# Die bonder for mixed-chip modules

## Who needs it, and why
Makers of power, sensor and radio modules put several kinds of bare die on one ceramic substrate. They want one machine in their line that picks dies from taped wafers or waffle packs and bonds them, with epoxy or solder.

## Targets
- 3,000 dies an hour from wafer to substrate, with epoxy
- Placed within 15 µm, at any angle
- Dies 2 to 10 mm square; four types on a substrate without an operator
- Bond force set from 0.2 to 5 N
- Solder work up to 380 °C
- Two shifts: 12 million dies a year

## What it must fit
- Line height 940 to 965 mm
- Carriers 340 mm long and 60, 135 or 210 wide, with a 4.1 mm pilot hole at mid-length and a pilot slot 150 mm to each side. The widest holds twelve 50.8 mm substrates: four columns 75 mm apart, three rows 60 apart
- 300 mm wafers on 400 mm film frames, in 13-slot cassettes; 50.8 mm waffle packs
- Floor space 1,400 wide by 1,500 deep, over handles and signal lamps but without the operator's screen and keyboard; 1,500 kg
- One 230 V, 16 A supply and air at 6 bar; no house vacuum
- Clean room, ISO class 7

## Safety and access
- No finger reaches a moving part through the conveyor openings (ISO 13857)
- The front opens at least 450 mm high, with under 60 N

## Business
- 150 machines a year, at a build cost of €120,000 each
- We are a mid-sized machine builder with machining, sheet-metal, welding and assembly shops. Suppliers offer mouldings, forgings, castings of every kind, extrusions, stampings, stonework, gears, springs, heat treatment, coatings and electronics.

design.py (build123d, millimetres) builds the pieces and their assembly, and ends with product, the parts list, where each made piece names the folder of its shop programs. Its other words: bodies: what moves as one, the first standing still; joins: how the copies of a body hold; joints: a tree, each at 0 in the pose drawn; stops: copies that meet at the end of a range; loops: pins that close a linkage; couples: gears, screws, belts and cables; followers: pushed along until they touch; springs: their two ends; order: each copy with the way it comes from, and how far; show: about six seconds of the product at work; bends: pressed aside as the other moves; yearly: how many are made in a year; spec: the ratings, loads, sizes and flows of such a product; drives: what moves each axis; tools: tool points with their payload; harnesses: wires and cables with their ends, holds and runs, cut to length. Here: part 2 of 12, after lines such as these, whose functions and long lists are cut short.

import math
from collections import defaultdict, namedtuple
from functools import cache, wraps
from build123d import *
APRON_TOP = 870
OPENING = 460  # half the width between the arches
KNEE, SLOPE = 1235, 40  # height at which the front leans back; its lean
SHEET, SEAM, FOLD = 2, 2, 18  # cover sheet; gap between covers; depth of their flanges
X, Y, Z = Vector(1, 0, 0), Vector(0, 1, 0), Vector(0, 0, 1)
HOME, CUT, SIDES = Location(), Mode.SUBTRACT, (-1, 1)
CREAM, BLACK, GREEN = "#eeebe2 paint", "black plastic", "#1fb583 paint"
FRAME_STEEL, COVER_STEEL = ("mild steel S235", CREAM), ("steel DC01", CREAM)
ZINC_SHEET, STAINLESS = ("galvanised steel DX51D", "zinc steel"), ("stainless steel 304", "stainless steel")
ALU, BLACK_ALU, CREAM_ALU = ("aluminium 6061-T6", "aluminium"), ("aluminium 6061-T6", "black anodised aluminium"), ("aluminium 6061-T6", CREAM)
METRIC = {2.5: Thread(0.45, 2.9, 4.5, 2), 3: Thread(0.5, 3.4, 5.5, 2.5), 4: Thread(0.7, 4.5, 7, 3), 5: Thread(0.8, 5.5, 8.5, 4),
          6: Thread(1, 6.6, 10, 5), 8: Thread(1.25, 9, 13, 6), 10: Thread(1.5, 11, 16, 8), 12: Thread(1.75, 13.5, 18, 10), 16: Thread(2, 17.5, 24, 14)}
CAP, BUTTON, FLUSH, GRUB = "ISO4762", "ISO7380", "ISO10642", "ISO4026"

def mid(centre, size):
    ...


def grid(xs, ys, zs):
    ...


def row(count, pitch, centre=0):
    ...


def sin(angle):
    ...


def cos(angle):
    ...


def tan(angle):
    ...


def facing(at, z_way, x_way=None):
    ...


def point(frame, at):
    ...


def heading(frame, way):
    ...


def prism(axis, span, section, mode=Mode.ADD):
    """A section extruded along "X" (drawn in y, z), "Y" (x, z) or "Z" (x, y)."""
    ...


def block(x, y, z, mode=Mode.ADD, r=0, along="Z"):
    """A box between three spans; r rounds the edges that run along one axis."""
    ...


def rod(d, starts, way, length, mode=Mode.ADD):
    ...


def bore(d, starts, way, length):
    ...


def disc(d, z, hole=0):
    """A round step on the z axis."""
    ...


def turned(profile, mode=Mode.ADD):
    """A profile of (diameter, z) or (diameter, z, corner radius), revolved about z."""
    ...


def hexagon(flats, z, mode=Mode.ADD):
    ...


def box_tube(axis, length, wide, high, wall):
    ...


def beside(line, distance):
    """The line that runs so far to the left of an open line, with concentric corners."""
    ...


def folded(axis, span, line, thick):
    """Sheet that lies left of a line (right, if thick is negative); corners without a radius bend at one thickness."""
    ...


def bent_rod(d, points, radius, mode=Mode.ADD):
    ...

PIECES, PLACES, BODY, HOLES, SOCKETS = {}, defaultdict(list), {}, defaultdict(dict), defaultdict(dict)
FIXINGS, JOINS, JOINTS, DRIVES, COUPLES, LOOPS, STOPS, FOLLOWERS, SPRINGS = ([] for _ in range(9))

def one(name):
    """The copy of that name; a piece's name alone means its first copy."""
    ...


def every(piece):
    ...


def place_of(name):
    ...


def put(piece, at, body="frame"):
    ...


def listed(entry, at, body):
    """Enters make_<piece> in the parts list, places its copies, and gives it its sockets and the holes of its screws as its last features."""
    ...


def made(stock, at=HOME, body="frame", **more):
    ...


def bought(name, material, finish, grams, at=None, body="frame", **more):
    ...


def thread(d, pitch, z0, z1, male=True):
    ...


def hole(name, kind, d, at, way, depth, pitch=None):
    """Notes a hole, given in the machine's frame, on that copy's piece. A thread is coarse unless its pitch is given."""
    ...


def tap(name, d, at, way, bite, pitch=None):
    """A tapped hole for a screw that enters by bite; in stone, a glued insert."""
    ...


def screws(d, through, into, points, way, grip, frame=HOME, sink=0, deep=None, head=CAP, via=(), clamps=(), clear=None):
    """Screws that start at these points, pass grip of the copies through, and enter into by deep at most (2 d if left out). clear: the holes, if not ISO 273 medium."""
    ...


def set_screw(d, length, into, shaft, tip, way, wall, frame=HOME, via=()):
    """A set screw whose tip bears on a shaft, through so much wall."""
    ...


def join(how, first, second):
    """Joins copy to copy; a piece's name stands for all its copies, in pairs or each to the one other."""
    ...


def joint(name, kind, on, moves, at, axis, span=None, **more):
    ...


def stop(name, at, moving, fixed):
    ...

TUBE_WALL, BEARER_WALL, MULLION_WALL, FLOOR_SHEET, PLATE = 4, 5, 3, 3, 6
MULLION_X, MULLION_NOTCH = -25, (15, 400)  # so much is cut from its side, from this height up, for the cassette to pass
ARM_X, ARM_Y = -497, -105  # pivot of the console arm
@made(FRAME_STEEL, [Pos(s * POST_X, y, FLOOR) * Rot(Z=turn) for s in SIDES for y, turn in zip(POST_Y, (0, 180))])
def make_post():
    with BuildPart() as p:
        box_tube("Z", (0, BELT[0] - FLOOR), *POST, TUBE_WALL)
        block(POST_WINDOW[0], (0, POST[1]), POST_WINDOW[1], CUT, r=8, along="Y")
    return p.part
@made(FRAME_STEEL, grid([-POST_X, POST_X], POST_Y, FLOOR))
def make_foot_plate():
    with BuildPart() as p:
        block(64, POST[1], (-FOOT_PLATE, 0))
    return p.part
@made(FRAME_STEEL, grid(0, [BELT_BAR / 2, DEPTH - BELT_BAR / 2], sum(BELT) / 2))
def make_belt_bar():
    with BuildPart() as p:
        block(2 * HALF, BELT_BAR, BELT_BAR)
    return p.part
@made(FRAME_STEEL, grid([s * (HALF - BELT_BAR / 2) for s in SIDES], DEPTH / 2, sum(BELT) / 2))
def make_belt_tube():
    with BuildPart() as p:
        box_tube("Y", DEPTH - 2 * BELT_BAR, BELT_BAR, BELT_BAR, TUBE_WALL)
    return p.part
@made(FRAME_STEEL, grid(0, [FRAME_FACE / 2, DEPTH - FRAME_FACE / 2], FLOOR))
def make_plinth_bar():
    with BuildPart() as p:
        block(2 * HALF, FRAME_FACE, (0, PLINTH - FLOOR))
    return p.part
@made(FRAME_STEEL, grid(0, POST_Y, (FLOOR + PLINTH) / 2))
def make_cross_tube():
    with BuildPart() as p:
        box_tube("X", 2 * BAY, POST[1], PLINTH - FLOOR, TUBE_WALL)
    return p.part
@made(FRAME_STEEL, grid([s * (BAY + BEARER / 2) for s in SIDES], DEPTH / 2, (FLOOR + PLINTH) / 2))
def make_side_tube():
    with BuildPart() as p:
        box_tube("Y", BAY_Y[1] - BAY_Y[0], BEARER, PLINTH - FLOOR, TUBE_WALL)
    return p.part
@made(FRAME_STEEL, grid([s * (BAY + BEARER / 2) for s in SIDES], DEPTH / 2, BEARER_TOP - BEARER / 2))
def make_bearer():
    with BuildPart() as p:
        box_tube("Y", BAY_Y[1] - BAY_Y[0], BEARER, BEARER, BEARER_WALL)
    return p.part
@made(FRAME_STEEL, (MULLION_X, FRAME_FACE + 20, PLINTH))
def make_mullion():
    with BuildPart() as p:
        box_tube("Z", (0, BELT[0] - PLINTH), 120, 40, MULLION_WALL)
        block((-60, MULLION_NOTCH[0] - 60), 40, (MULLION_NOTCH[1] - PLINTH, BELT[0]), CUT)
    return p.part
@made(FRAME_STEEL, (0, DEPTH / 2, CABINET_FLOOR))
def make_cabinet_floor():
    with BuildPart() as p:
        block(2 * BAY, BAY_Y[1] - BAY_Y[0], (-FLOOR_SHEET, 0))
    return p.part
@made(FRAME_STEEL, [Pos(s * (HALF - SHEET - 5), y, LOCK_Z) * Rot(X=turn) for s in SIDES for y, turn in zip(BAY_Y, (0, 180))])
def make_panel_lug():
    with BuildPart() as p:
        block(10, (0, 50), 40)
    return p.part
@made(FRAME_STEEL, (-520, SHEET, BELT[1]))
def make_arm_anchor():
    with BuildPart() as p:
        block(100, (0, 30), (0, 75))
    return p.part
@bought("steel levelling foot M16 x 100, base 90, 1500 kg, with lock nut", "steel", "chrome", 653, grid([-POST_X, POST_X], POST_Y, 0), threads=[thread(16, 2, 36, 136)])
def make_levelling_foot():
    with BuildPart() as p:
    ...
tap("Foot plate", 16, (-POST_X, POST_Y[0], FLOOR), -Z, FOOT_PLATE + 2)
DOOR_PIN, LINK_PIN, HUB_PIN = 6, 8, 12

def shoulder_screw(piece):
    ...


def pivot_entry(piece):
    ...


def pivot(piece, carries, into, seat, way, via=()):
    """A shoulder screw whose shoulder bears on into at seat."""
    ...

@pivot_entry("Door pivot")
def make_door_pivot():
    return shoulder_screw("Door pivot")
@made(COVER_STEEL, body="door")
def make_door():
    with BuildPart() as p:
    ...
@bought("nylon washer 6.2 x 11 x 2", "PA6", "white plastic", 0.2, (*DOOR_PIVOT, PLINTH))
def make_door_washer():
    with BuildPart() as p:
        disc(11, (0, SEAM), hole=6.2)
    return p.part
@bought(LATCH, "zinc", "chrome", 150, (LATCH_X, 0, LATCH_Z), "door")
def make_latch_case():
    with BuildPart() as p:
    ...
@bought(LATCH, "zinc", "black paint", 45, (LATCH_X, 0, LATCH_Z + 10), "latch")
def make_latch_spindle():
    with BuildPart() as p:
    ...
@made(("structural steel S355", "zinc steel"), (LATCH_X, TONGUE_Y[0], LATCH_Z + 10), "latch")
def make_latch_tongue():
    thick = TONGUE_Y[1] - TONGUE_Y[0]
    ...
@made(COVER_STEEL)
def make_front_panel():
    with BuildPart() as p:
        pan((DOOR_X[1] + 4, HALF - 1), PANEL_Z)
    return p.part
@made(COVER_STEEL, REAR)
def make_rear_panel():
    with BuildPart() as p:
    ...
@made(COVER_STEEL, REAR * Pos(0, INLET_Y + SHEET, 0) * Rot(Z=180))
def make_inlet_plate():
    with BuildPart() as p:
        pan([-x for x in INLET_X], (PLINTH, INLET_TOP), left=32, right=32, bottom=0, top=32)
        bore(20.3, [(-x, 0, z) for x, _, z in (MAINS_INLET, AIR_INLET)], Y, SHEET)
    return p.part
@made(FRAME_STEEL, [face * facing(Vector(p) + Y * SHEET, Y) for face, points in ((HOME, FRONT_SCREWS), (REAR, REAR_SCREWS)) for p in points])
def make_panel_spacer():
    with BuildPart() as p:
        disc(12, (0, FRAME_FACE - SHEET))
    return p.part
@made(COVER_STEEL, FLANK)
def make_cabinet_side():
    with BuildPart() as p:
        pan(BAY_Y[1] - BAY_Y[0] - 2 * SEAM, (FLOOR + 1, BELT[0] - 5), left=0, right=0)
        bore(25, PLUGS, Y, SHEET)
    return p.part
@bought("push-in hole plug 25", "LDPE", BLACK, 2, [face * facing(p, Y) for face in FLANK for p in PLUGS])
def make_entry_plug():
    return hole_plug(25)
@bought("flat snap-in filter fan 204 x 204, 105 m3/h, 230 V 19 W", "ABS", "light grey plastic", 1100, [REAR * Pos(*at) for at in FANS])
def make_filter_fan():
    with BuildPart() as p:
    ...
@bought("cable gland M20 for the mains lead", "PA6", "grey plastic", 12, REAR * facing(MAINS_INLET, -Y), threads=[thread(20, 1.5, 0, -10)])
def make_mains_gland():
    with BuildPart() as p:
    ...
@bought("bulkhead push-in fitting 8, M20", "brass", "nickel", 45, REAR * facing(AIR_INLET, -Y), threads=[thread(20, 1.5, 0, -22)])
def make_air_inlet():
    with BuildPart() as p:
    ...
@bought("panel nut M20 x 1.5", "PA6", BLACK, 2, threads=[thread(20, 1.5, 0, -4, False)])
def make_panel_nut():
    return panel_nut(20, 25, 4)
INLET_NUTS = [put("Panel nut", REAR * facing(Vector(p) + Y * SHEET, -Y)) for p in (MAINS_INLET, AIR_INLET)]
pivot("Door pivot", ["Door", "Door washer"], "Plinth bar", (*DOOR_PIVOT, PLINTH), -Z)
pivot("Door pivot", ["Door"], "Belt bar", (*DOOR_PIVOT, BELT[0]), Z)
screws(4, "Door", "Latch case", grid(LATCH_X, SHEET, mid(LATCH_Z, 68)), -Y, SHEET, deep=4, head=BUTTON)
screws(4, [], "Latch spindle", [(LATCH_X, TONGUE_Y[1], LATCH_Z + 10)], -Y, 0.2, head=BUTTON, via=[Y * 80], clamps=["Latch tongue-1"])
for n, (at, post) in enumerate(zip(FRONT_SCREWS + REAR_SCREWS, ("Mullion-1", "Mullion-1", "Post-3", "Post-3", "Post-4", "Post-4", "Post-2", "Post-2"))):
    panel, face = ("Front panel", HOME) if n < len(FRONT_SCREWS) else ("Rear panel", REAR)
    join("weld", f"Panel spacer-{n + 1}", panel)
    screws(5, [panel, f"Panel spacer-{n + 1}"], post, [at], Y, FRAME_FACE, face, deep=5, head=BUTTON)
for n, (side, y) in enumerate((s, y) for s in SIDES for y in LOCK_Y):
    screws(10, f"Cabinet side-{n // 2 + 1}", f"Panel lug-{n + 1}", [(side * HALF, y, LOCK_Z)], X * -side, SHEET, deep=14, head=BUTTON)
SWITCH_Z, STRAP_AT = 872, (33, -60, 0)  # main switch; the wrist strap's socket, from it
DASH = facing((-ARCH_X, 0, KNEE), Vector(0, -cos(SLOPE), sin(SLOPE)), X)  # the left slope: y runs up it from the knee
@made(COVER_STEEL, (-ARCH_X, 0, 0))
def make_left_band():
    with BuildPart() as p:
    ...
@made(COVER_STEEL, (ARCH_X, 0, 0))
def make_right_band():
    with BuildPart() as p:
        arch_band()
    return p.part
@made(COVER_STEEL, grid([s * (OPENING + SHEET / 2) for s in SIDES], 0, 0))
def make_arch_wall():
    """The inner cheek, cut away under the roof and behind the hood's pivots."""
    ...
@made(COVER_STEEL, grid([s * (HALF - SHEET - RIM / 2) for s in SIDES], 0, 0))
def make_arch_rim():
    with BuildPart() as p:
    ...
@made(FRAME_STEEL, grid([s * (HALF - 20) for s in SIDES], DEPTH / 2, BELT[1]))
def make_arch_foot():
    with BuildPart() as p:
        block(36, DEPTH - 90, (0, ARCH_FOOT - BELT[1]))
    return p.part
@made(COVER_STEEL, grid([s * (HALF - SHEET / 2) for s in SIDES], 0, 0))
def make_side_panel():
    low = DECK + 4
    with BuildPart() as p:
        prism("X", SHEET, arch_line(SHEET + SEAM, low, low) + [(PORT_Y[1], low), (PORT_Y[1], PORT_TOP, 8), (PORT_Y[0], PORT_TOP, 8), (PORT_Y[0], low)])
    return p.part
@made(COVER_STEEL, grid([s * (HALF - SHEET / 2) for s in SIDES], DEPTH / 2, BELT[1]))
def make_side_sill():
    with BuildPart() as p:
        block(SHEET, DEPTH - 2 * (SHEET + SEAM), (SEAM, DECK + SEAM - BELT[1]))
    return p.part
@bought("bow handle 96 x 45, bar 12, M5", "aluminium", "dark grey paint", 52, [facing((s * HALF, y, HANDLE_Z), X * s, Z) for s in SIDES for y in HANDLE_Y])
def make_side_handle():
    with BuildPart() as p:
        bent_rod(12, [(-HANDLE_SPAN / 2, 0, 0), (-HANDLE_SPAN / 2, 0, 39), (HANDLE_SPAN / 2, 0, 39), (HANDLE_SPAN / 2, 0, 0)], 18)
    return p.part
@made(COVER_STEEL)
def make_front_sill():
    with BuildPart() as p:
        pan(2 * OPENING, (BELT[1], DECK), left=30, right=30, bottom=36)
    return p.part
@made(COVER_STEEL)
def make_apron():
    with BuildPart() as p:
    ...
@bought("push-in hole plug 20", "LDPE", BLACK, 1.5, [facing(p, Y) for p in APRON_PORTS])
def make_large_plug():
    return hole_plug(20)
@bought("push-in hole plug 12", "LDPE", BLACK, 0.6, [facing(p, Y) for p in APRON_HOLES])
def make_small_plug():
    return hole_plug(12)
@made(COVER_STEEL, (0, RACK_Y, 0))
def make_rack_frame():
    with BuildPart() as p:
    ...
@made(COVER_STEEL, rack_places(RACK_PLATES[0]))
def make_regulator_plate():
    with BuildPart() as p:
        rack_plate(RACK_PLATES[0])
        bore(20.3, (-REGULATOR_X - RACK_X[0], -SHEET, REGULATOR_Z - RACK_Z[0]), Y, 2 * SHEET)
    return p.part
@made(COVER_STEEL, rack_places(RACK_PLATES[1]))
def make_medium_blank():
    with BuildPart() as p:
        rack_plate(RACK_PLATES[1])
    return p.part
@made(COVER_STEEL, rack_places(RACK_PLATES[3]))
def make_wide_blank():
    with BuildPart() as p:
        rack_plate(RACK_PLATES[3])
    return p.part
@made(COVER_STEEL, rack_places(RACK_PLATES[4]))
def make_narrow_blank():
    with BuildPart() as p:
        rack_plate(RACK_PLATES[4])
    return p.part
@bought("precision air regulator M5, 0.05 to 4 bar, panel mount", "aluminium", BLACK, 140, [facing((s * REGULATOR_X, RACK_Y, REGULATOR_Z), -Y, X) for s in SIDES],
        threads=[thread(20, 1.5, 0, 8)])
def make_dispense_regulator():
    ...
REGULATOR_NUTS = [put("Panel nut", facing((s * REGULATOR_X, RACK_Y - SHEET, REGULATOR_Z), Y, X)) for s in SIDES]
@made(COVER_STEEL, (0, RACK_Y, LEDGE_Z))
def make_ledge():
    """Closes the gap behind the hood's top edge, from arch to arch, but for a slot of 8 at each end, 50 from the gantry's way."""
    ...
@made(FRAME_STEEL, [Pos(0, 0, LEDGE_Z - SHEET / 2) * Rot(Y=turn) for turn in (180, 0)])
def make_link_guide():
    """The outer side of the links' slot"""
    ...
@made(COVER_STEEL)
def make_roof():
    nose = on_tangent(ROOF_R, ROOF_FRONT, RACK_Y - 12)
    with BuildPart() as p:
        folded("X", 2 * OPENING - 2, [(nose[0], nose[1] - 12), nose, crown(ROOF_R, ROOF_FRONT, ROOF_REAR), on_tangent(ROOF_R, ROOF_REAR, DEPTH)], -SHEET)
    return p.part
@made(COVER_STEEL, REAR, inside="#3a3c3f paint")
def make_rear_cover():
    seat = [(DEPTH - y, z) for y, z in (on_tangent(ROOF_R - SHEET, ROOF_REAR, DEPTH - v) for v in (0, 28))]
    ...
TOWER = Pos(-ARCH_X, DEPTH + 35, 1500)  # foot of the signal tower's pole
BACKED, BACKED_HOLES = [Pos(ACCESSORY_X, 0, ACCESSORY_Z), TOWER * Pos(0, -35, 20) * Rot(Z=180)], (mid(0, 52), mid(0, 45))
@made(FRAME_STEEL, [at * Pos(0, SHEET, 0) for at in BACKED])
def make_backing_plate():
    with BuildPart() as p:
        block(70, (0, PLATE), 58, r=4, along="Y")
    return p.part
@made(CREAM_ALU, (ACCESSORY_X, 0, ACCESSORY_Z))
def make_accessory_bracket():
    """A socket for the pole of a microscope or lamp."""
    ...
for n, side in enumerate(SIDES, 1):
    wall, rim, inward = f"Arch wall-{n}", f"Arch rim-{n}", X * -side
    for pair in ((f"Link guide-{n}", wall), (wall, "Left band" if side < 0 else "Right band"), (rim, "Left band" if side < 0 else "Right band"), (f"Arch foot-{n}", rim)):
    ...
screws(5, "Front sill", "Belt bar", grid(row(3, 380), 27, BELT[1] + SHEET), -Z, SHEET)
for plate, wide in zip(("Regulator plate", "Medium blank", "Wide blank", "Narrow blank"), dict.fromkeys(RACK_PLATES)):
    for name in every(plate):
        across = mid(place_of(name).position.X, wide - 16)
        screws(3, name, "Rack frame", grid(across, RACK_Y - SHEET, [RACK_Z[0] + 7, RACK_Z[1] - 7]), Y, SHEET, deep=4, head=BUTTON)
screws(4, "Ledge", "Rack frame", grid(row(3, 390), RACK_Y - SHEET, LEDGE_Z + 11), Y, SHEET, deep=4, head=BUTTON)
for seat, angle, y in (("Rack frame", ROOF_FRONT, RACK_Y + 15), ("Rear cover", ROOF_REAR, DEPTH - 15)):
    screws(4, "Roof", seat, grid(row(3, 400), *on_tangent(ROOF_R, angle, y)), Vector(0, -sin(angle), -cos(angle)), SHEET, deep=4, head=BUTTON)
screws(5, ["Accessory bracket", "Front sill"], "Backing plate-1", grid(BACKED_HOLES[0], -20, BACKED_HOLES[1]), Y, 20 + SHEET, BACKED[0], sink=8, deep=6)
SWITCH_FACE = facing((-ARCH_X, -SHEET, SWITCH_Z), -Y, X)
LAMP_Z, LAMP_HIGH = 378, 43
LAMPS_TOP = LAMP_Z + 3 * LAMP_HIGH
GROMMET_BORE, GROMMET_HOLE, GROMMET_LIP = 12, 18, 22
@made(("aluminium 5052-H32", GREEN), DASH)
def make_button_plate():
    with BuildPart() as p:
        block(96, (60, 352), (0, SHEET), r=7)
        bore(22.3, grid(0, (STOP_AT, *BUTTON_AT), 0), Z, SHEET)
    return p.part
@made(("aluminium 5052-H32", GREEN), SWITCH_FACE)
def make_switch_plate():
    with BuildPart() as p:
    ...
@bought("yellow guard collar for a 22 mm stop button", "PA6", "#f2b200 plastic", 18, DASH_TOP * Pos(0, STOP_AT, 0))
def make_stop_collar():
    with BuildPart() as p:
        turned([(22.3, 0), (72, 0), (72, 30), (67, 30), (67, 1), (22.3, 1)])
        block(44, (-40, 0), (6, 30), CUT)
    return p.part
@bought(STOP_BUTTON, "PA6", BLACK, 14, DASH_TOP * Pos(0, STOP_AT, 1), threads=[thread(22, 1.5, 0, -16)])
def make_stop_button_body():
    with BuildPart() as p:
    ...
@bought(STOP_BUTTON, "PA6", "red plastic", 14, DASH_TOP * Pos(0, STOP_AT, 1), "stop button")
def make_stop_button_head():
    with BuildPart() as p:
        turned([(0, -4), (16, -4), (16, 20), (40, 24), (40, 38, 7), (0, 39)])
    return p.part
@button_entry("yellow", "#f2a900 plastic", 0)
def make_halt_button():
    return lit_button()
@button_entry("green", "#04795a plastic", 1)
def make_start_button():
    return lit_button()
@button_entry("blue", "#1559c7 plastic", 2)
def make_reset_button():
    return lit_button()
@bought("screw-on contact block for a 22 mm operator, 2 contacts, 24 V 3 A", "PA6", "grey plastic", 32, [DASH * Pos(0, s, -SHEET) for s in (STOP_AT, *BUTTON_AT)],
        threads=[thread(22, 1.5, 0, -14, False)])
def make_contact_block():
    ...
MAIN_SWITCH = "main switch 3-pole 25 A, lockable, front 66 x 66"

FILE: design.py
@bought(MAIN_SWITCH, "PA6", BLACK, 150, SWITCH_FACE)
def make_main_switch_case():
    with BuildPart() as p:
        block(66, 66, (0, 5), r=6)
        disc(62, (5, 18))
        block(46, 46, (-58, 0))
        bore(8.1, (0, 0, 18), -Z, 20)
    return p.part


@bought(MAIN_SWITCH, "PA6", BLACK, 20, SWITCH_FACE, "main switch")
def make_main_switch_knob():
    with BuildPart() as p:
        disc(8, (-2, 18))
        disc(46, (18, 23))
        block(13, 56, (23, 40), r=5)
    return p.part


@bought("wrist strap earthing point, 4 mm socket, 1 megohm, self-adhesive", "ABS", "#e8d21c plastic", 6, SWITCH_FACE * Pos(*STRAP_AT))
def make_earthing_point():
    with BuildPart() as p:
        block(24, (-14, 24), (0, 3), r=2)
        disc(8, (-14, 8))
        bore(4, Z * 8, -Z, 19)
    return p.part


SIGNAL_TOWER = "light tower 36 mm, 3 segments and sounder, tube 300, wall foot, LED 24 V"


@bought(SIGNAL_TOWER, "aluminium", "chrome", 260, TOWER, threads=[thread(6, 1, LAMPS_TOP, LAMPS_TOP + 10)])
def make_tower_pole():
    with BuildPart() as p:
        block(68, (-35, -30), (-12, 52), r=5, along="Y")
        block(28, (-30, 14), (0, 40), r=4)
        disc(18, (40, LAMP_Z - 14))
        turned([(0, LAMP_Z - 14), (18, LAMP_Z - 14), (36, LAMP_Z), (6, LAMP_Z), (6, LAMPS_TOP + 10), (0, LAMPS_TOP + 10)])
    return p.part


def tower_lamp():
    with BuildPart() as p:
        turned([(6.1, 0), (34, 0), (36, 2), (36, LAMP_HIGH - 2), (34, LAMP_HIGH), (6.1, LAMP_HIGH)])
    return p.part


@bought(SIGNAL_TOWER, "PC", "#14c48c plastic", 35, TOWER * Pos(0, 0, LAMP_Z))
def make_green_lamp():
    return tower_lamp()


@bought(SIGNAL_TOWER, "PC", "#f58a0b plastic", 35, TOWER * Pos(0, 0, LAMP_Z + LAMP_HIGH))
def make_amber_lamp():
    return tower_lamp()


@bought(SIGNAL_TOWER, "PC", "#b3121b plastic", 35, TOWER * Pos(0, 0, LAMP_Z + 2 * LAMP_HIGH))
def make_red_lamp():
    return tower_lamp()


@bought(SIGNAL_TOWER, "PC", "chrome", 30, TOWER * Pos(0, 0, LAMPS_TOP), threads=[thread(6, 1, 0, 12, False)])
def make_tower_sounder():
    with BuildPart() as p:
        turned([(0, 12), (6, 12), (6, 0), (34, 0), (34, 3), (18, 7), (18, 58, 3), (0, 58)])
    return p.part


@bought(f"open grommet, bore {GROMMET_BORE}, for a hole of {GROMMET_HOLE} in sheet {SHEET}", "rubber EPDM", "black rubber", 2)
def make_grommet():
    with BuildPart() as p:
        turned([(GROMMET_BORE, -1.5), (GROMMET_LIP, -1.5), (GROMMET_LIP, 0), (GROMMET_HOLE, 0), (GROMMET_HOLE, SHEET), (GROMMET_LIP, SHEET), (GROMMET_LIP, SHEET + 1.5), (GROMMET_BORE, SHEET + 1.5)])
    return p.part


def grommet(sheet, at, way):
    """A grommet, and its hole in that sheet."""
    hole(sheet, "clear", GROMMET_HOLE, at, way, SHEET)
    name = put("Grommet", facing(at, way))
    join("snap", name, one(sheet))
    return name


screws(4, "Button plate", "Left band", grid(mid(0, 78), [70, 343], SHEET), -Z, SHEET, DASH, deep=4, head=BUTTON)
screws(4, "Switch plate", "Left band", grid(mid(0, 80), [-88, 41], 0), -Z, SHEET, SWITCH_FACE, deep=4, head=BUTTON)
screws(3, ["Main switch case", "Switch plate"], "Left band", [(-30, -24, 5), (30, 24, 5)], -Z, 5 + SHEET, SWITCH_FACE, deep=3)
screws(5, ["Tower pole", "Left band"], "Backing plate-2", grid(BACKED_HOLES[0], -5, BACKED_HOLES[1]), Y, 5 + SHEET, BACKED[1], deep=7)
join("glue", "Earthing point", "Switch plate")
TOWER_GROMMET = grommet("Left band", BACKED[1].position, -Y)
hole("Tower pole", "clear", GROMMET_BORE, BACKED[1].position, Y, 20)  # for the tower's cable
for name, way, deep in (("Tower pole", Y, SHEET), ("Backing plate-2", -Y, SHEET + PLATE)):
    hole(name, "clear", GROMMET_LIP + 2, BACKED[1].position, way, deep)
joint("stop button", "slide", "frame", "stop button", place_of("Stop button head").position, heading(DASH, -Z), (0, 5), holds_by=["Stop button body-1", "Stop button head-1"])
joint("main switch", "hinge", "frame", "main switch", SWITCH_FACE.position, -Y, (0, 90), holds_by=["Main switch case-1", "Main switch knob-1"])

# ================================================================ hood: a four-bar linkage and a gas spring on each side
PANE, PANE_HALF, HOOD_Z = 5, 447, (APRON_TOP + 7, 1500)
PANE_BACK = SHEET + PANE  # inner face of the upright pane
CHEEK_X, CHEEK, LINK_X, LINK, STRUT_X = 441, 8, 449, 6, 481
PIVOT_FACE = OPENING + SHEET  # inner face of the pivot plates
LOWER_FIXED, UPPER_FIXED = Vector(0, 240, 1200), Vector(0, 305, 1275)
LOWER_MOVING, UPPER_MOVING = Vector(0, 45, 1002), Vector(0, 45, 1123)
LINK_WIDE, HOOD_SWING = 18, 140  # the lower links turn so far
STRUT_FOOT = UPPER_FIXED + Vector(0, cos(15), sin(15)) * 45  # on the upper link's tail
STRUT_HEAD = Vector(0, 508, 1402)
HANDLE_WIDE, SPACER_PLAY, LINK_FLOAT = 160, 0.1, 0.5  # a link's end play takes up the scatter of its plate's thickness
SPACER_LONG = PIVOT_FACE - LINK_X - LINK / 2 - LINK_FLOAT
LINK_HUB, HUB_GRIP, STRUT_FACE = 16, 0.03, STRUT_X - 4  # seat of a link's hub, and its interference; the struts' pivots stand on this face
HANDS = ("left", "right")


def on_slope(z, inset):
    """The point that lies so far inside the sloping front, from its point at z."""
    return ((z - KNEE) * tan(SLOPE) + inset * cos(SLOPE), z - inset * sin(SLOPE))


def hood_line(inset, top=HOOD_Z[1]):
    return beside([(0, HOOD_Z[0]), (0, KNEE, 90), on_slope(top, 0)], -inset)


def upper_link_open():
    """The way that the upper links point when the hood is right up."""
    lower = LOWER_FIXED + (LOWER_MOVING - LOWER_FIXED).rotate(Axis.X, -HOOD_SWING)
    link, coupler, across = (UPPER_MOVING - UPPER_FIXED).length, (UPPER_MOVING - LOWER_MOVING).length, lower - UPPER_FIXED
    return across.normalized().rotate(Axis.X, -math.degrees(math.acos((link ** 2 + across.length ** 2 - coupler ** 2) / (2 * link * across.length))))


LINK_STOP = UPPER_FIXED + upper_link_open() * 60 + upper_link_open().cross(X) * (LINK_WIDE / 2 + 6)


@made(("PC ESD", "clear"), body="hood")
def make_hood_pane():
    line = hood_line(SHEET)
    with BuildPart() as p:
        folded("X", 2 * PANE_HALF, [*line[:2], (*line[2], 20), (line[2][0] + 30, line[2][1])], -PANE)
    return p.part


@made(ALU, grid([-CHEEK_X, CHEEK_X], 0, 0), "hood")
def make_hood_cheek():
    outer, inner = hood_line(PANE_BACK, HOOD_Z[1] - 10), hood_line(PANE_BACK + 24, HOOD_Z[1] - 10)
    lug_y, back = LOWER_MOVING.Y + 11, inner[0][0]
    with BuildPart() as p:
        prism("X", CHEEK, outer + inner[:0:-1] + [(back, UPPER_MOVING.Z + 35, 8), (lug_y, UPPER_MOVING.Z + 10, 8), (lug_y, LOWER_MOVING.Z - 10, 8), (back, LOWER_MOVING.Z - 35, 8), inner[0]])
    return p.part


HOOD_INSIDE = CHEEK_X - CHEEK / 2


@made(("aluminium 5052-H32", "aluminium"), (0, PANE_BACK, HOOD_Z[0]), "hood")
def make_hood_rail():
    half = [(HOOD_INSIDE, 0), (HOOD_INSIDE, 102), (HOOD_INSIDE - 6, 102), (HOOD_INSIDE - 82, 24, 6)]
    with BuildPart() as p:
        prism("Y", (0, 4), half + [(-q[0], *q[1:]) for q in half[::-1]])
    return p.part


@made(ALU, [Pos(0, 20, 1008), Pos(0, 22, 1222), Pos(0, *on_slope(HOOD_Z[1] - 20, 19)) * Rot(X=-SLOPE)], "hood")
def make_hood_bar():
    with BuildPart() as p:
        block(2 * HOOD_INSIDE, 20, 12)
    return p.part


@made(("rubber EPDM", "black rubber"), grid([s * (PANE_HALF + 5.5) for s in SIDES], 0, 0), "hood")
def make_hood_edge_seal():
    with BuildPart() as p:
        folded("X", 11, hood_line(-3), -10)
    return p.part


@made(("rubber EPDM", "black rubber"), (0, 0, APRON_TOP), "hood")
def make_hood_foot_seal():
    with BuildPart() as p:
        block(2 * PANE_HALF + 20, (-3, 11), (0, HOOD_Z[0] - APRON_TOP))
    return p.part


@bought("bow handle 160 x 48, bar 18, M6", "PA6", BLACK, 70, facing((0, SHEET, HOOD_Z[0] + 12), -Y, X), "hood")
def make_hood_handle():
    with BuildPart() as p:
        bent_rod(18, [(-HANDLE_WIDE / 2, 0, 0), (-HANDLE_WIDE / 2, 0, 39), (HANDLE_WIDE / 2, 0, 39), (HANDLE_WIDE / 2, 0, 0)], 20)
    return p.part


@made(FRAME_STEEL, grid([s * (PIVOT_FACE + PLATE / 2) for s in SIDES], 0, 0))
def make_pivot_plate():
    with BuildPart() as p:
        prism("X", PLATE, [(120, 1168, 10), (255, 1180, 5), (275, 1252, 5), (325, 1258, 10), (332, 1310, 10), (524, 1385, 10), (524, 1420, 10), (300, 1440), (215, 1400, 5),
                           (215, 1250, 20), (120, 1215, 10)])
    return p.part


def link_plate(*eyes):
    """A flat link from the pivot at the origin to each eye."""
    with BuildSketch() as shape:
        Circle(LINK_HUB / 2 + 6)
        for eye in eyes:
            SlotCenterPoint((eye.Y / 2, eye.Z / 2), (eye.Y, eye.Z), LINK_WIDE)
    prism("X", LINK, shape.sketch)
    bore(LINK_HUB, X * -LINK, X, 2 * LINK)
    bore(LINK_PIN, eyes[0] - X * LINK, X, 2 * LINK)


@made(STAINLESS, [Pos(LOWER_FIXED + X * s * LINK_X) for s in SIDES], [f"{hand} lower link" for hand in HANDS])
def make_lower_link():
    with BuildPart() as p:
        link_plate(LOWER_MOVING - LOWER_FIXED)
    return p.part


@made(STAINLESS, [Pos(UPPER_FIXED + X * s * LINK_X) for s in SIDES], [f"{hand} upper link" for hand in HANDS])
def make_upper_link():
    with BuildPart() as p:
        link_plate(UPPER_MOVING - UPPER_FIXED, STRUT_FOOT - UPPER_FIXED)
    return p.part


@made(("acetal (POM)", BLACK), [])
def make_link_spacer():
    with BuildPart() as p:
        disc(22, (0, SPACER_LONG), hole=HUB_PIN + SPACER_PLAY)
    return p.part


@made(("phosphor bronze", "bronze"), [])
def make_link_hub():
    """Long enough to take the moment of the strut, which works beside the link"""
    seat = LINK_HUB + HUB_GRIP
    with BuildPart() as p:
        turned([(HUB_PIN, -9), (24, -9), (24, 0), (seat, 0), (seat, LINK - 0.5), (seat - 1, LINK), (HUB_PIN, LINK)])
    return p.part


@bought("hexagon stand-off 14 x 25, stud M8, thread M6", "stainless steel 303", "stainless steel", 34, threads=[thread(8, METRIC[8].pitch, 0, -LINK)])
def make_strut_post():
    with BuildPart() as p:
        disc(8, (-LINK, 0))
        hexagon(14, (0, STRUT_FACE - LINK_X - LINK / 2))
    return p.part


@made(FRAME_STEEL, [facing(STRUT_HEAD + X * s * (PIVOT_FACE + PLATE), X * s) for s in SIDES])
def make_strut_boss():
    with BuildPart() as p:
        disc(16, (0, STRUT_FACE - PIVOT_FACE - PLATE))
    return p.part


@made(("free-cutting steel 11SMnPb30", "blackened steel"), [facing(LINK_STOP + X * s * PIVOT_FACE, X * -s) for s in SIDES])
def make_link_stop():
    with BuildPart() as p:
        disc(12, (0, 16))
    return p.part


@pivot_entry("Hood pivot")
def make_hood_pivot():
    return shoulder_screw("Hood pivot")


@pivot_entry("Link pivot")
def make_link_pivot():
    return shoulder_screw("Link pivot")


GAS_SPRING, STRUT_WAY = "gas spring with eyes 8/18, stroke 100, length 285, 250 N", (STRUT_FOOT - STRUT_HEAD).normalized()


def strut_eye():
    rod(15, (-3, 0, 0), X, 6)
    block(6, 11, (0, 18))
    bore(8.1, (-3, 0, 0), X, 6)


@bought(GAS_SPRING, "mild steel S235", "black paint", 105, [facing(STRUT_HEAD + X * s * STRUT_X, STRUT_WAY, X) for s in SIDES], [f"{hand} strut tube" for hand in HANDS])
def make_gas_spring_tube():
    with BuildPart() as p:
        strut_eye()
        turned([(0, 18), (18, 18, 3), (18, 160, 1.5), (8.1, 160), (8.1, 24), (0, 24)])
    return p.part


@bought(GAS_SPRING, "steel C45", "chrome", 60, [facing(STRUT_FOOT + X * s * STRUT_X, -STRUT_WAY, X) for s in SIDES], [f"{hand} strut rod" for hand in HANDS])
def make_gas_spring_rod():
    with BuildPart() as p:
        strut_eye()
        disc(8, (18, 157))
    return p.part


WEAR_LINE = [(67, 1018), (58, 1260), (186, 1408)]


@made(("acetal (POM)", BLACK), grid([s * (OPENING - 2) for s in SIDES], 0, 0))
def make_wear_strip():
    with BuildPart() as p:
        prism("X", 4, WEAR_LINE + beside(WEAR_LINE, -22)[::-1])
    return p.part


@bought("coded magnetic safety switch, 2 NC, 24 V", "PBT", "red plastic", 60, [facing((-OPENING, 58, 915), X, Z), facing((MULLION_X - 60, 29, 200), -X, Z)])  # each 3 from its magnet
def make_guard_switch():
    with BuildPart() as p:
        block(52, 26, (0, 18), r=3)
    return p.part


@bought("coded magnet for a safety switch", "PBT", "red plastic", 15, [facing((-CHEEK_X - 3, PANE_BACK + 24, 915), Y, Z), facing((MULLION_X - 72, SHEET, 200), Y, Z)], ["hood", "door"])
def make_guard_magnet():
    with BuildPart() as p:
        block(44, 13, (0, 11), r=2)
    return p.part

for n, (side, hand) in enumerate(zip(SIDES, HANDS), 1):
    out, plate, cheek = X * side, f"Pivot plate-{n}", f"Hood cheek-{n}"
    join("weld", plate, f"Arch wall-{n}")
    for link, fixed, moving in ((f"Lower link-{n}", LOWER_FIXED, LOWER_MOVING), (f"Upper link-{n}", UPPER_FIXED, UPPER_MOVING)):
        join("press", put("Link hub", facing(fixed + out * (LINK_X - LINK / 2), out), BODY[link]), link)
        pivot("Link pivot", [link, put("Link spacer", facing(fixed + out * PIVOT_FACE, -out))], plate, fixed + out * PIVOT_FACE, out, via=[Y * 150])
        pivot("Hood pivot", [link], cheek, moving + out * (CHEEK_X + CHEEK / 2), -out)
    hole(f"Arch wall-{n}", "clear", 23, LOWER_FIXED + out * OPENING, out, SHEET)
    join("weld", f"Strut boss-{n}", plate)
    post_seat = STRUT_FOOT + out * (LINK_X + LINK / 2)
    tap(f"Upper link-{n}", 8, post_seat, -out, LINK)
    pivot("Hood pivot", [f"Gas spring tube-{n}"], f"Strut boss-{n}", STRUT_HEAD + out * STRUT_FACE, -out)
    pivot("Hood pivot", [f"Gas spring rod-{n}"], put("Strut post", facing(post_seat, out), f"{hand} upper link"), STRUT_FOOT + out * STRUT_FACE, -out)
    screws(5, f"Link stop-{n}", plate, [LINK_STOP + out * (PIVOT_FACE - 16)], out, 16, head=BUTTON)
    screws(4, "Hood pane", cheek, grid(side * CHEEK_X, SHEET, row(5, 70, 1036)), Y, PANE, deep=5, head=BUTTON)
    screws(4, "Hood pane", cheek, [(side * CHEEK_X, *on_slope(z, SHEET)) for z in (1300, 1450)], heading(DASH, -Z), PANE, deep=5, head=BUTTON)
    for bar in every("Hood bar"):
        screws(4, cheek, bar, [(side * (CHEEK_X + CHEEK / 2), 0, 0)], -out, CHEEK, place_of(bar), sink=4.2)
    a, b, c = (Vector(side * (OPENING - 4), *q) for q in beside(WEAR_LINE, -11))
    screws(3, f"Wear strip-{n}", f"Arch wall-{n}", [a + (b - a) * f for f in row(4, 0.28, 0.5)] + [b + (c - b) * f for f in row(3, 0.35, 0.5)], out, 4, deep=4, head=FLUSH)
    lower, upper, tube, rod_body = (f"{hand} {what}" for what in ("lower link", "upper link", "strut tube", "strut rod"))
    if side < 0:
        joint("hood", "hinge", "frame", lower, LOWER_FIXED + out * LINK_X, -X, (0, HOOD_SWING))
        joint("hood tilt", "hinge", lower, "hood", LOWER_MOVING + out * LINK_X, X)
    else:
        joint(lower, "hinge", "frame", lower, LOWER_FIXED + out * LINK_X, -X)
        LOOPS.append({"between": ["hood", lower], "at": LOWER_MOVING + out * LINK_X, "axis": X})
    joint(upper, "hinge", "frame", upper, UPPER_FIXED + out * LINK_X, -X)
    joint(tube, "hinge", "frame", tube, STRUT_HEAD + out * STRUT_X, X)
    joint(rod_body, "slide", tube, rod_body, STRUT_FOOT + out * STRUT_X, STRUT_WAY)
    LOOPS.append({"between": ["hood", upper], "at": UPPER_MOVING + out * LINK_X, "axis": X})
    LOOPS.append({"between": [rod_body, upper], "at": STRUT_FOOT + out * STRUT_X, "axis": X})
screws(4, "Hood pane", "Hood rail", grid([-360, -160, 160, 360], SHEET, HOOD_Z[0] + 12), Y, PANE, deep=5, head=BUTTON)
screws(6, ["Hood rail", "Hood pane"], "Hood handle", grid(mid(0, HANDLE_WIDE), 0, -PANE - 4), Z, PANE + 4, place_of("Hood handle"))
for name, holder in zip(every("Guard switch"), ("Arch wall-1", "Mullion-1")):
    screws(4, name, holder, grid(mid(0, 38), 0, 18), -Z, 18, place_of(name), sink=5, deep=4)
screws(3, "Guard magnet-1", "Hood cheek-1", grid(-CHEEK_X, PANE_BACK + 35, mid(915, 32)), -Y, 11, sink=3.2)
screws(3, "Door", "Guard magnet-2", grid(MULLION_X - 72, 0, mid(200, 14)), Y, SHEET, head=FLUSH)
join("glue", "Hood edge seal", "Hood pane")
join("glue", "Hood foot seal", "Hood pane")
stop("hood", 0, "Hood foot seal", "Apron")
stop("hood", HOOD_SWING, "Upper link", "Link stop")

# ================================================================ operator's console
ARM_D, ARM_WALL, CLAMP_Z = 60, 3, (610, 690)
ARM_REACH, ARM_BEARING, CONSOLE_TURN = 450, -106, 42  # bearing of the arm from +x; turn of the desk
ARM_SWING, CONSOLE_SWING, DESK_PIN, DESK_PIN_R, DESK_PIN_IN, DESK_PIN_OUT = (-85, 40), (-60, 60), 6, 22.5, 10, 6
ARM_PIN, ARM_PIN_LONG, ARM_PIN_ANGLE, ARM_NOTCH = 10, 24, 60, 13  # the arm's stop pin points at the pillar's axis, through a notch in its foot
SPIGOT_D, SPIGOT_LONG, SPIGOT_PLAY, GROOVE_D, GROOVE_Z, PLUG_HIGH = 36, 16, 0.06, 31, mid(-7, 6.5), 14  # the desk's pivot
ARM_SHOULDER, ARM_DUCT, DUCT_D = 26, Vector(-14, 0, 644), 24  # the cables pass under the pillar and into the arch
ARM_BUSH, ARM_PLAY, BUSH_FLOOR = 68, 0.4, 2  # the painted pillar turns and stands in a bush, round which the two halves close
ARM_PATH = [Vector(0, 0, CLAMP_Z[0] + ARM_SHOULDER), Vector(0, 0, 776), Vector(ARM_REACH, 0, 900), Vector(ARM_REACH, 0, 935)]
ARM = Pos(ARM_X, ARM_Y, 0) * Rot(Z=ARM_BEARING)
ARM_STOP = Rot(Z=ARM_PIN_ANGLE) * facing(ARM_PATH[0] + (ARM_D / 2 - 5, 0, 7), X)
CONSOLE = Pos(point(ARM, ARM_PATH[-1])) * Rot(Z=CONSOLE_TURN)
DESK_TILT, SCREEN_TILT, DESK_THICK, HUB_HIGH, HUB_DUCT = 12, 4, 30, 88, 16
DESK = CONSOLE * Pos(0, 0, 20) * Rot(X=DESK_TILT)  # its underside
MAST = CONSOLE * Pos(0, 112, 0) * Rot(X=-SCREEN_TILT)  # front face of the screen's post
SCREEN_Z, VESA, SCREEN_PORTS = 450, 100, 110
MAST_HIGH, MAST_TUBE = SCREEN_Z + 40, (86, 30, 2)
MAST_SEAMS, MAST_SEAM, USB_SCREWS = mid(0, 74), (1.2, 0.4), 34  # two seams run up the post's face, so wide and deep; the pitch of the socket's screws
BUSH_SCREWS = grid(mid(0, 75), 8, CLAMP_Z[1])  # their heads keep the arm's bush down
KEYBOARD, KEYBOARD_AT, TRACKBALL_AT, JOYSTICK_AT = (282, 118), (-52, -42), (148, -125), (130, 0)
MOUSE_KEYS = grid([140, 166], -62, DESK_THICK)
DESK_SCREWS = mid(0, 100), (-30, 6)  # in the keyboard's pocket
DESK_EDGE_HOLES = grid(mid(4, 276), -215, 8)  # for a wrist rest that is ordered apart


def arm_tube(k):
    """One length of the arm, mitred where it meets the next."""
    ways = [(b - a).normalized() for a, b in zip(ARM_PATH, ARM_PATH[1:])]
    start, length = ARM_PATH[k] - ways[k] * ARM_D, (ARM_PATH[k + 1] - ARM_PATH[k]).length + 2 * ARM_D
    with BuildPart() as p:
        rod(ARM_D, start, ways[k], length)
        bore(ARM_D - 2 * ARM_WALL, start, ways[k], length)
        split(bisect_by=Plane(origin=ARM_PATH[k], z_dir=ways[k] + ways[max(k - 1, 0)]), keep=Keep.TOP)
        split(bisect_by=Plane(origin=ARM_PATH[k + 1], z_dir=ways[k] + ways[min(k + 1, 2)]), keep=Keep.BOTTOM)
    return p.part


def arm_seat():
    bore(ARM_BUSH, ARM_PATH[0] - Z * BUSH_FLOOR, Z, 80)
    bore(42, (0, 0, CLAMP_Z[0]), Z, ARM_SHOULDER)


def pin_track(radius, wide, z, angles):
    """The curved slot in which a stop pin runs between two angles."""
    with BuildSketch() as slot:
        with BuildLine() as path:
            CenterArc((0, 0), radius, angles[0], angles[1] - angles[0])
        SlotArc(path.wire(), wide)
    prism("Z", z, slot.sketch, CUT)


@made(CREAM_ALU, (ARM_X, ARM_Y, 0))
def make_arm_block():
    with BuildPart() as p:
        block(124, (0, -ARM_Y), CLAMP_Z)
        arm_seat()
        bore(ARM_PIN, ARM_STOP.position, heading(ARM_STOP, Z), ARM_PIN_LONG + 3)
        block(mid(ARM_DUCT.X, DUCT_D - 4), (-10, 60), (CLAMP_Z[0], ARM_PATH[0].Z - BUSH_FLOOR - 4), CUT)
        block(mid(ARM_DUCT.X, DUCT_D), (38, 12 - ARM_Y), (CLAMP_Z[0], ARM_DUCT.Z + DUCT_D / 2), CUT, r=9)
        block((50, 62), (25, 85), mid(sum(CLAMP_Z) / 2, 40), CUT, r=5, along="X")  # recess for the console's connector
    return p.part


@made(CREAM_ALU, (ARM_X, ARM_Y, 0))
def make_arm_clamp():
    with BuildPart() as p:
        prism("Z", CLAMP_Z, [(-62, 0), (62, 0), (62, -24), (30, -58), (-30, -58), (-62, -24)])
        arm_seat()
    return p.part


@made(("acetal (POM)", "white plastic"), (ARM_X, ARM_Y, 0))
def make_arm_bush():
    floor, inside = ARM_PATH[0].Z, ARM_D + ARM_PLAY
    with BuildPart() as p:
        turned([(42, floor - BUSH_FLOOR), (ARM_BUSH, floor - BUSH_FLOOR), (ARM_BUSH, CLAMP_Z[1]), (inside, CLAMP_Z[1]), (inside, floor), (42, floor)])
    return p.part


@made(COVER_STEEL, (ARM_X, ARM_Y, CLAMP_Z[0]))
def make_arm_cover():
    with BuildPart() as p:
        block((-42, 28), (-28, -ARM_Y - 1), (-SHEET, 0), r=5)
    return p.part


@made(FRAME_STEEL, ARM, "arm")
def make_arm_pillar():
    first, last = (ARM_PIN_ANGLE - ARM_BEARING - swing for swing in ARM_SWING[::-1])
    half, near = ARM_PIN / 2 + 0.05, ARM_D / 4
    notch = ((first, near, -half), (first, ARM_D, -half), ((first + last) / 2, ARM_D, 0), (last, ARM_D, half), (last, near, half))
    with BuildPart() as p:
        add(arm_tube(0))
        prism("Z", (ARM_PATH[0].Z, ARM_PATH[0].Z + ARM_NOTCH), [tuple(point(Rot(Z=angle), (out, aside, 0)))[:2] for angle, out, aside in notch], CUT)
    return p.part


@listed({"bought": f"ISO2338 {ARM_PIN}x{ARM_PIN_LONG}"}, place_of("Arm block") * ARM_STOP, "frame")
def make_dowel_pin():
    with BuildPart() as p:
        disc(ARM_PIN, (0, ARM_PIN_LONG))
    return p.part


@made(FRAME_STEEL, ARM, "arm")
def make_arm_boom():
    return arm_tube(1)


@made(FRAME_STEEL, ARM, "arm")
def make_arm_neck():
    return arm_tube(2)


@made(FRAME_STEEL, CONSOLE, "arm")
def make_neck_plug():
    with BuildPart() as p:
        disc(ARM_D - 2 * ARM_WALL, (-PLUG_HIGH, 0), hole=SPIGOT_D)
        bore(DESK_PIN, (0, -DESK_PIN_R, 0), -Z, DESK_PIN_IN)  # blind: the pin is caught between its floor and the hub
        with Locations((0, -DESK_PIN_R, -DESK_PIN_IN - 0.15 * DESK_PIN)):
            Cone(0, DESK_PIN / 2, 0.3 * DESK_PIN, mode=CUT)
    return p.part


@bought("hardened dowel pin 6 m6 x 16, steel, ISO 8734", "hardened steel, 60 HRC", "ground steel", 3.5, CONSOLE * Pos(0, -DESK_PIN_R, -DESK_PIN_IN), "arm")
def make_desk_stop_pin():
    with BuildPart() as p:
        disc(DESK_PIN, (0, DESK_PIN_IN + DESK_PIN_OUT))
    return p.part


@made(CREAM_ALU, CONSOLE, "console")
def make_console_hub():
    with BuildPart() as p:
        prism("X", 130, [(-45, 0), (112, 0), (112 + HUB_HIGH * tan(SCREEN_TILT), HUB_HIGH), (66, HUB_HIGH, 8), (66, 20 + 66 * tan(DESK_TILT), 10.5), (-45, 20 - 45 * tan(DESK_TILT))])
        disc(SPIGOT_D - SPIGOT_PLAY, (-SPIGOT_LONG, 0))
        turned([(d, z) for d, heights in ((GROOVE_D, GROOVE_Z), (SPIGOT_D, GROOVE_Z[::-1])) for z in heights], CUT)  # the brake screw runs in it
        pin_track(DESK_PIN_R, DESK_PIN + 0.1, (0, DESK_PIN_OUT + 0.5), [swing - 90 for swing in CONSOLE_SWING])
        bore(DUCT_D, (0, 0, -SPIGOT_LONG), Z, 50)
        bore(DUCT_D - 2, (0, 0, HUB_DUCT), Y, 120)
        block(DUCT_D + 2, (-14, 50), (HUB_DUCT, 40), CUT, r=11)
        block(DUCT_D + 2, (84, 130), (HUB_DUCT - DUCT_D / 2, 54), CUT, r=8, along="Y")
    return p.part


@made(CREAM_ALU, DESK, "console")
def make_desk():
    with BuildPart() as p:
        block((-204, 212), (-215, 45), (0, DESK_THICK), r=16)
        fillet(p.faces().sort_by(Axis.Z)[-1].edges(), 4)
        block(mid(KEYBOARD_AT[0], KEYBOARD[0] + 1), mid(KEYBOARD_AT[1], KEYBOARD[1] + 1), (16, DESK_THICK), CUT, r=4)
        bore(50.5, [(*TRACKBALL_AT, 5), (*JOYSTICK_AT, 5)], Z, DESK_THICK)
        block((-192, 105), (-203, -112), (0, DESK_THICK - 4), CUT, r=10)  # hollow under the palm rest
        prism("Z", (0, 12), [(-12, 34, 7), (-12, -92, 7), (185, -92, 7), (185, -40, 7), (12, -40, 4), (12, 34, 7)], CUT)  # cable channel
        block((20, 84), (-84, -48), (0, 16), CUT, r=7)
        for x, y in (TRACKBALL_AT, JOYSTICK_AT):
            block(mid(x, 14), (-66, y), (0, 12), CUT, r=6.5)
    return p.part

@made(("aluminium 5052-H32", CREAM), DESK, "console")
def make_desk_cover():
    with BuildPart() as p:
        prism("Z", (-1.5, 0), [(-26, -47, 3), (-26, -104, 5), (118, -104, 3), (118, -135, 5), (195, -135, 5), (195, -30, 5), (160, 10, 5), (68, 10, 5), (68, -47, 3)])
    return p.part


@bought("compact panel keyboard, 86 keys, USB", "ABS", "#d5d6cf plastic", 400, DESK * Pos(*KEYBOARD_AT, 16), "console")
def make_keyboard():
    with BuildPart() as p:
        block(*KEYBOARD, (0, 12), r=4)
        with Locations(*[(x + 2 * (-1) ** k, y, 14) for k, y in enumerate(row(6, 18.5)) for x in row(15, 18)]):
            Box(15, 15, 4)
        block((-58, 26), mid(row(6, 18.5)[0], 15), (12, 16))
    return p.part


@bought("panel trackball 38 mm, USB", "ABS", BLACK, 110, DESK * Pos(*TRACKBALL_AT, 5), "console")
def make_trackball():
    with BuildPart() as p:
        turned([(0, 0), (50, 0), (50, 25), (60, 25), (58, 28), (0, 28)])
        with Locations((0, 0, 20)):
            Sphere(19)
    return p.part


@bought("two-axis finger joystick, Hall effect, USB", "ABS", BLACK, 90, DESK * Pos(*JOYSTICK_AT, 5), "console")
def make_joystick():
    with BuildPart() as p:
        turned([(0, 0), (50, 0), (50, 25), (58, 25), (56, 29), *[(40 - 4 * k, 29 + 1.5 * k + 3 * (k % 2)) for k in range(9)], (8, 60), (12, 84, 3), (0, 84)])
    return p.part


@bought("screw-in key switch M12, 1 NO, 5 V", "ABS", "dark grey plastic", 3, [DESK * Pos(*p) for p in MOUSE_KEYS], "console", threads=[thread(12, 1.75, 0, -12)])
def make_mouse_key():
    with BuildPart() as p:
        turned([(0, -12), (12, -12), (12, 0), (15, 0), (15, 2, 1), (0, 2)])
    return p.part


@made(("aluminium 6063-T6", CREAM), MAST * Pos(0, 15, 0), "console")
def make_screen_post():
    with BuildPart() as p:
        box_tube("Z", (0, MAST_HIGH), *MAST_TUBE)
        for x in MAST_SEAMS:
            block(mid(x, MAST_SEAM[0]), (-15, MAST_SEAM[1] - 15), (0, MAST_HIGH), CUT)
        block(26, (-15, -13), mid(150, 13), CUT, r=1.7, along="Y")
        block(DUCT_D + 2, (-15, -13), (5, 56), CUT, r=8, along="Y")  # for the cables
    return p.part


@bought("screw-on USB-A panel socket", "PA6", BLACK, 8, MAST * Pos(0, 0, 150), "console")
def make_usb_socket():
    with BuildPart() as p:
        block(USB_SCREWS + 8, (-2, 0), 9, r=4, along="Y")
        block(26, (-2, 0), 17, r=2, along="Y")
        block(22, (0, 20), 12.8)
        block(12.5, (-2, 9), 5, CUT)
    return p.part


@made(("aluminium 5052-H32", CREAM), MAST * Pos(0, 0, SCREEN_Z), "console")
def make_screen_plate():  # VESA 100
    with BuildPart() as p:
        block(VESA + 20, (-3, 0), VESA + 20, r=6, along="Y")
    return p.part


SCREEN, PICTURE = "LCD monitor 23 inch, 230 V 25 W, VESA 100", (510, 287)
BEZEL_LAP, PANEL_ROOM = 3, 2  # the bezel covers so much of the panel; free room round the panel's edge


@bought(SCREEN, "ABS", BLACK, 2600, MAST * Pos(0, -3, SCREEN_Z), "console")
def make_screen_case():
    with BuildPart() as p:
        block(538, (-40, -20), 322, r=4, along="Y")
        block(360, (-20, 0), 220, r=25, along="Y")
        block(130, (-20, 32), (SCREEN_PORTS, SCREEN_PORTS + 28), r=4, along="X")  # its sockets face down the post
        block(PICTURE[0], (-40, -38), mid(3, PICTURE[1]), CUT)
        block(PICTURE[0] + 2 * (BEZEL_LAP + PANEL_ROOM), (-38, -36), mid(3, PICTURE[1] + 2 * (BEZEL_LAP + PANEL_ROOM)), CUT)
    return p.part


@bought(SCREEN, "glass", "#c4d6e2 plastic", 900, MAST * Pos(0, -3, SCREEN_Z), "console")
def make_screen_face():
    with BuildPart() as p:
        block(PICTURE[0] + 2 * BEZEL_LAP, (-38, -36), mid(3, PICTURE[1] + 2 * BEZEL_LAP))
    return p.part


screws(8, ["Arm anchor", "Left band"], "Arm block", grid([-545, -485], SHEET + 30, [642, 676]), -Y, SHEET + 30, deep=18, via=[Y * 50, Z * 140, Y * 40])
screws(8, "Arm clamp", "Arm block", grid(mid(ARM_X, 90), ARM_Y - 58, 662), Y, 58, sink=40, deep=17)
ARM_BRAKE = set_screw(10, 25, "Arm clamp", "Arm pillar", (ARM_X, ARM_Y - ARM_D / 2, 654), Y, 28)
for name, d in ((ARM_BRAKE, METRIC[10].clear), ("Dowel pin-1", ARM_PIN + 0.2)):  # both pass the bush's wall and keep it from turning
    out = heading(place_of(name), Z)
    hole("Arm bush", "clear", d, Vector(ARM_X, ARM_Y, place_of(name).position.Z) + out * ARM_BUSH / 2, -out, 6)
DESK_BRAKE = set_screw(6, 12, "Neck plug", "Console hub", ARM_PATH[-1] + (GROOVE_D / 2, 0, sum(GROOVE_Z) / 2), -X, (ARM_D - GROOVE_D) / 2 - ARM_WALL, ARM, via=[heading(ARM, X) * 30, Z * -60])
hole("Arm neck", "clear", 6.6, point(ARM, ARM_PATH[-1] + (ARM_D / 2, 0, sum(GROOVE_Z) / 2)), heading(ARM, -X), 4)
for pair in (("Arm pillar", "Arm boom"), ("Arm neck", "Arm boom"), ("Neck plug", "Arm neck"), ("Screen plate", "Screen post")):
    join("weld", *pair)
screws(6, "Desk", "Console hub", grid(*DESK_SCREWS, 16), -Z, 16, DESK, sink=6.5, deep=11)
for at in grid(DESK_SCREWS[0], DESK_SCREWS[1][0], 0):  # the hub is thin at its front, and is tapped right through there
    tap("Console hub", 6, point(DESK, at), heading(DESK, -Z), 15)
screws(3, "Desk", "Keyboard", grid(mid(KEYBOARD_AT[0], 260), KEYBOARD_AT[1] + 20, 0), Z, 16, DESK, sink=4)
for name in ("Trackball", "Joystick"):
    screws(3, ["Desk cover", "Desk"], name, grid(mid(0, 40), 0, -6.5), Z, 6.5, place_of(name))
screws(3, "Desk cover", "Desk", [(-19, -75, -1.5)], Z, 1.5, DESK, head=BUTTON)
screws(4, "Arm cover", "Arm block", [(-35, 20, -SHEET), (18, 80, -SHEET)], Z, SHEET, place_of("Arm cover"), head=BUTTON)
join("press", "Desk stop pin", "Neck plug")
screws(6, "Screen post", "Console hub", grid(mid(0, 56), 30, [20, 68]), -Y, 30, MAST, sink=28)
screws(4, "Screen plate", "Screen case", grid(mid(0, VESA), 0, mid(SCREEN_Z, VESA)), -Y, 3, MAST)
join("press", "Dowel pin-1", "Arm block")
for name in ("Left band", "Arm anchor"):
    hole(name, "clear", DUCT_D, ARM_DUCT + X * ARM_X, Y, SHEET + 30)
for at in DESK_EDGE_HOLES:
    tap("Desk", 5, point(DESK, at), heading(DESK, Y), 5)
for key in MOUSE_KEYS:
    tap("Desk", 12, point(DESK, key), heading(DESK, -Z), 12)
screws(3, "Usb socket", "Screen post", grid(mid(0, USB_SCREWS), -2, 0), Y, 2, place_of("Usb socket"), deep=4, head=BUTTON)
screws(6, [], "Arm block", BUSH_SCREWS, -Z, 0, place_of("Arm block"), clamps=["Arm bush-1"])
joint("arm", "hinge", "frame", "arm", (ARM_X, ARM_Y, CLAMP_Z[1]), Z, ARM_SWING, holds_by=[ARM_BRAKE, "Arm pillar-1"])
joint("console", "hinge", "arm", "console", CONSOLE.position, Z, CONSOLE_SWING, holds_by=[DESK_BRAKE, "Console hub-1"])
for arm_end, console_end in zip(ARM_SWING, CONSOLE_SWING):
    stop("arm", arm_end, "Arm pillar", "Dowel pin-1")
    stop("console", console_end, "Console hub", "Desk stop pin")

# ================================================================ catalogue units that several axes use
Guide = namedtuple("Guide", "name rail_wide rail_high waist pitch screw sink high gap wide long steel along across thread deep grams_a_metre grams")
SIZE_20 = Guide("20", 20, 17.5, 14.6, 60, 5, 8.5, 30, 4.6, 44, 77.5, 50.5, 36, 32, 5, 6, 2210, 300)
SIZE_15 = Guide("15", 15, 15, 11, 60, 4, 5.3, 28, 4.3, 34, 61.4, 39.4, 26, 26, 4, 5, 1450, 180)
MINI_15 = Guide("miniature 15", 15, 10, 12.6, 40, 3, 4.5, 16, 4, 32, 42.1, 26.7, 20, 25, 3, 4, 1060, 59)
MINI_12 = Guide("miniature 12", 12, 8, 10, 25, 3, 4.5, 13, 3, 27, 34.7, 21.7, 15, 20, 3, 3.5, 650, 34)
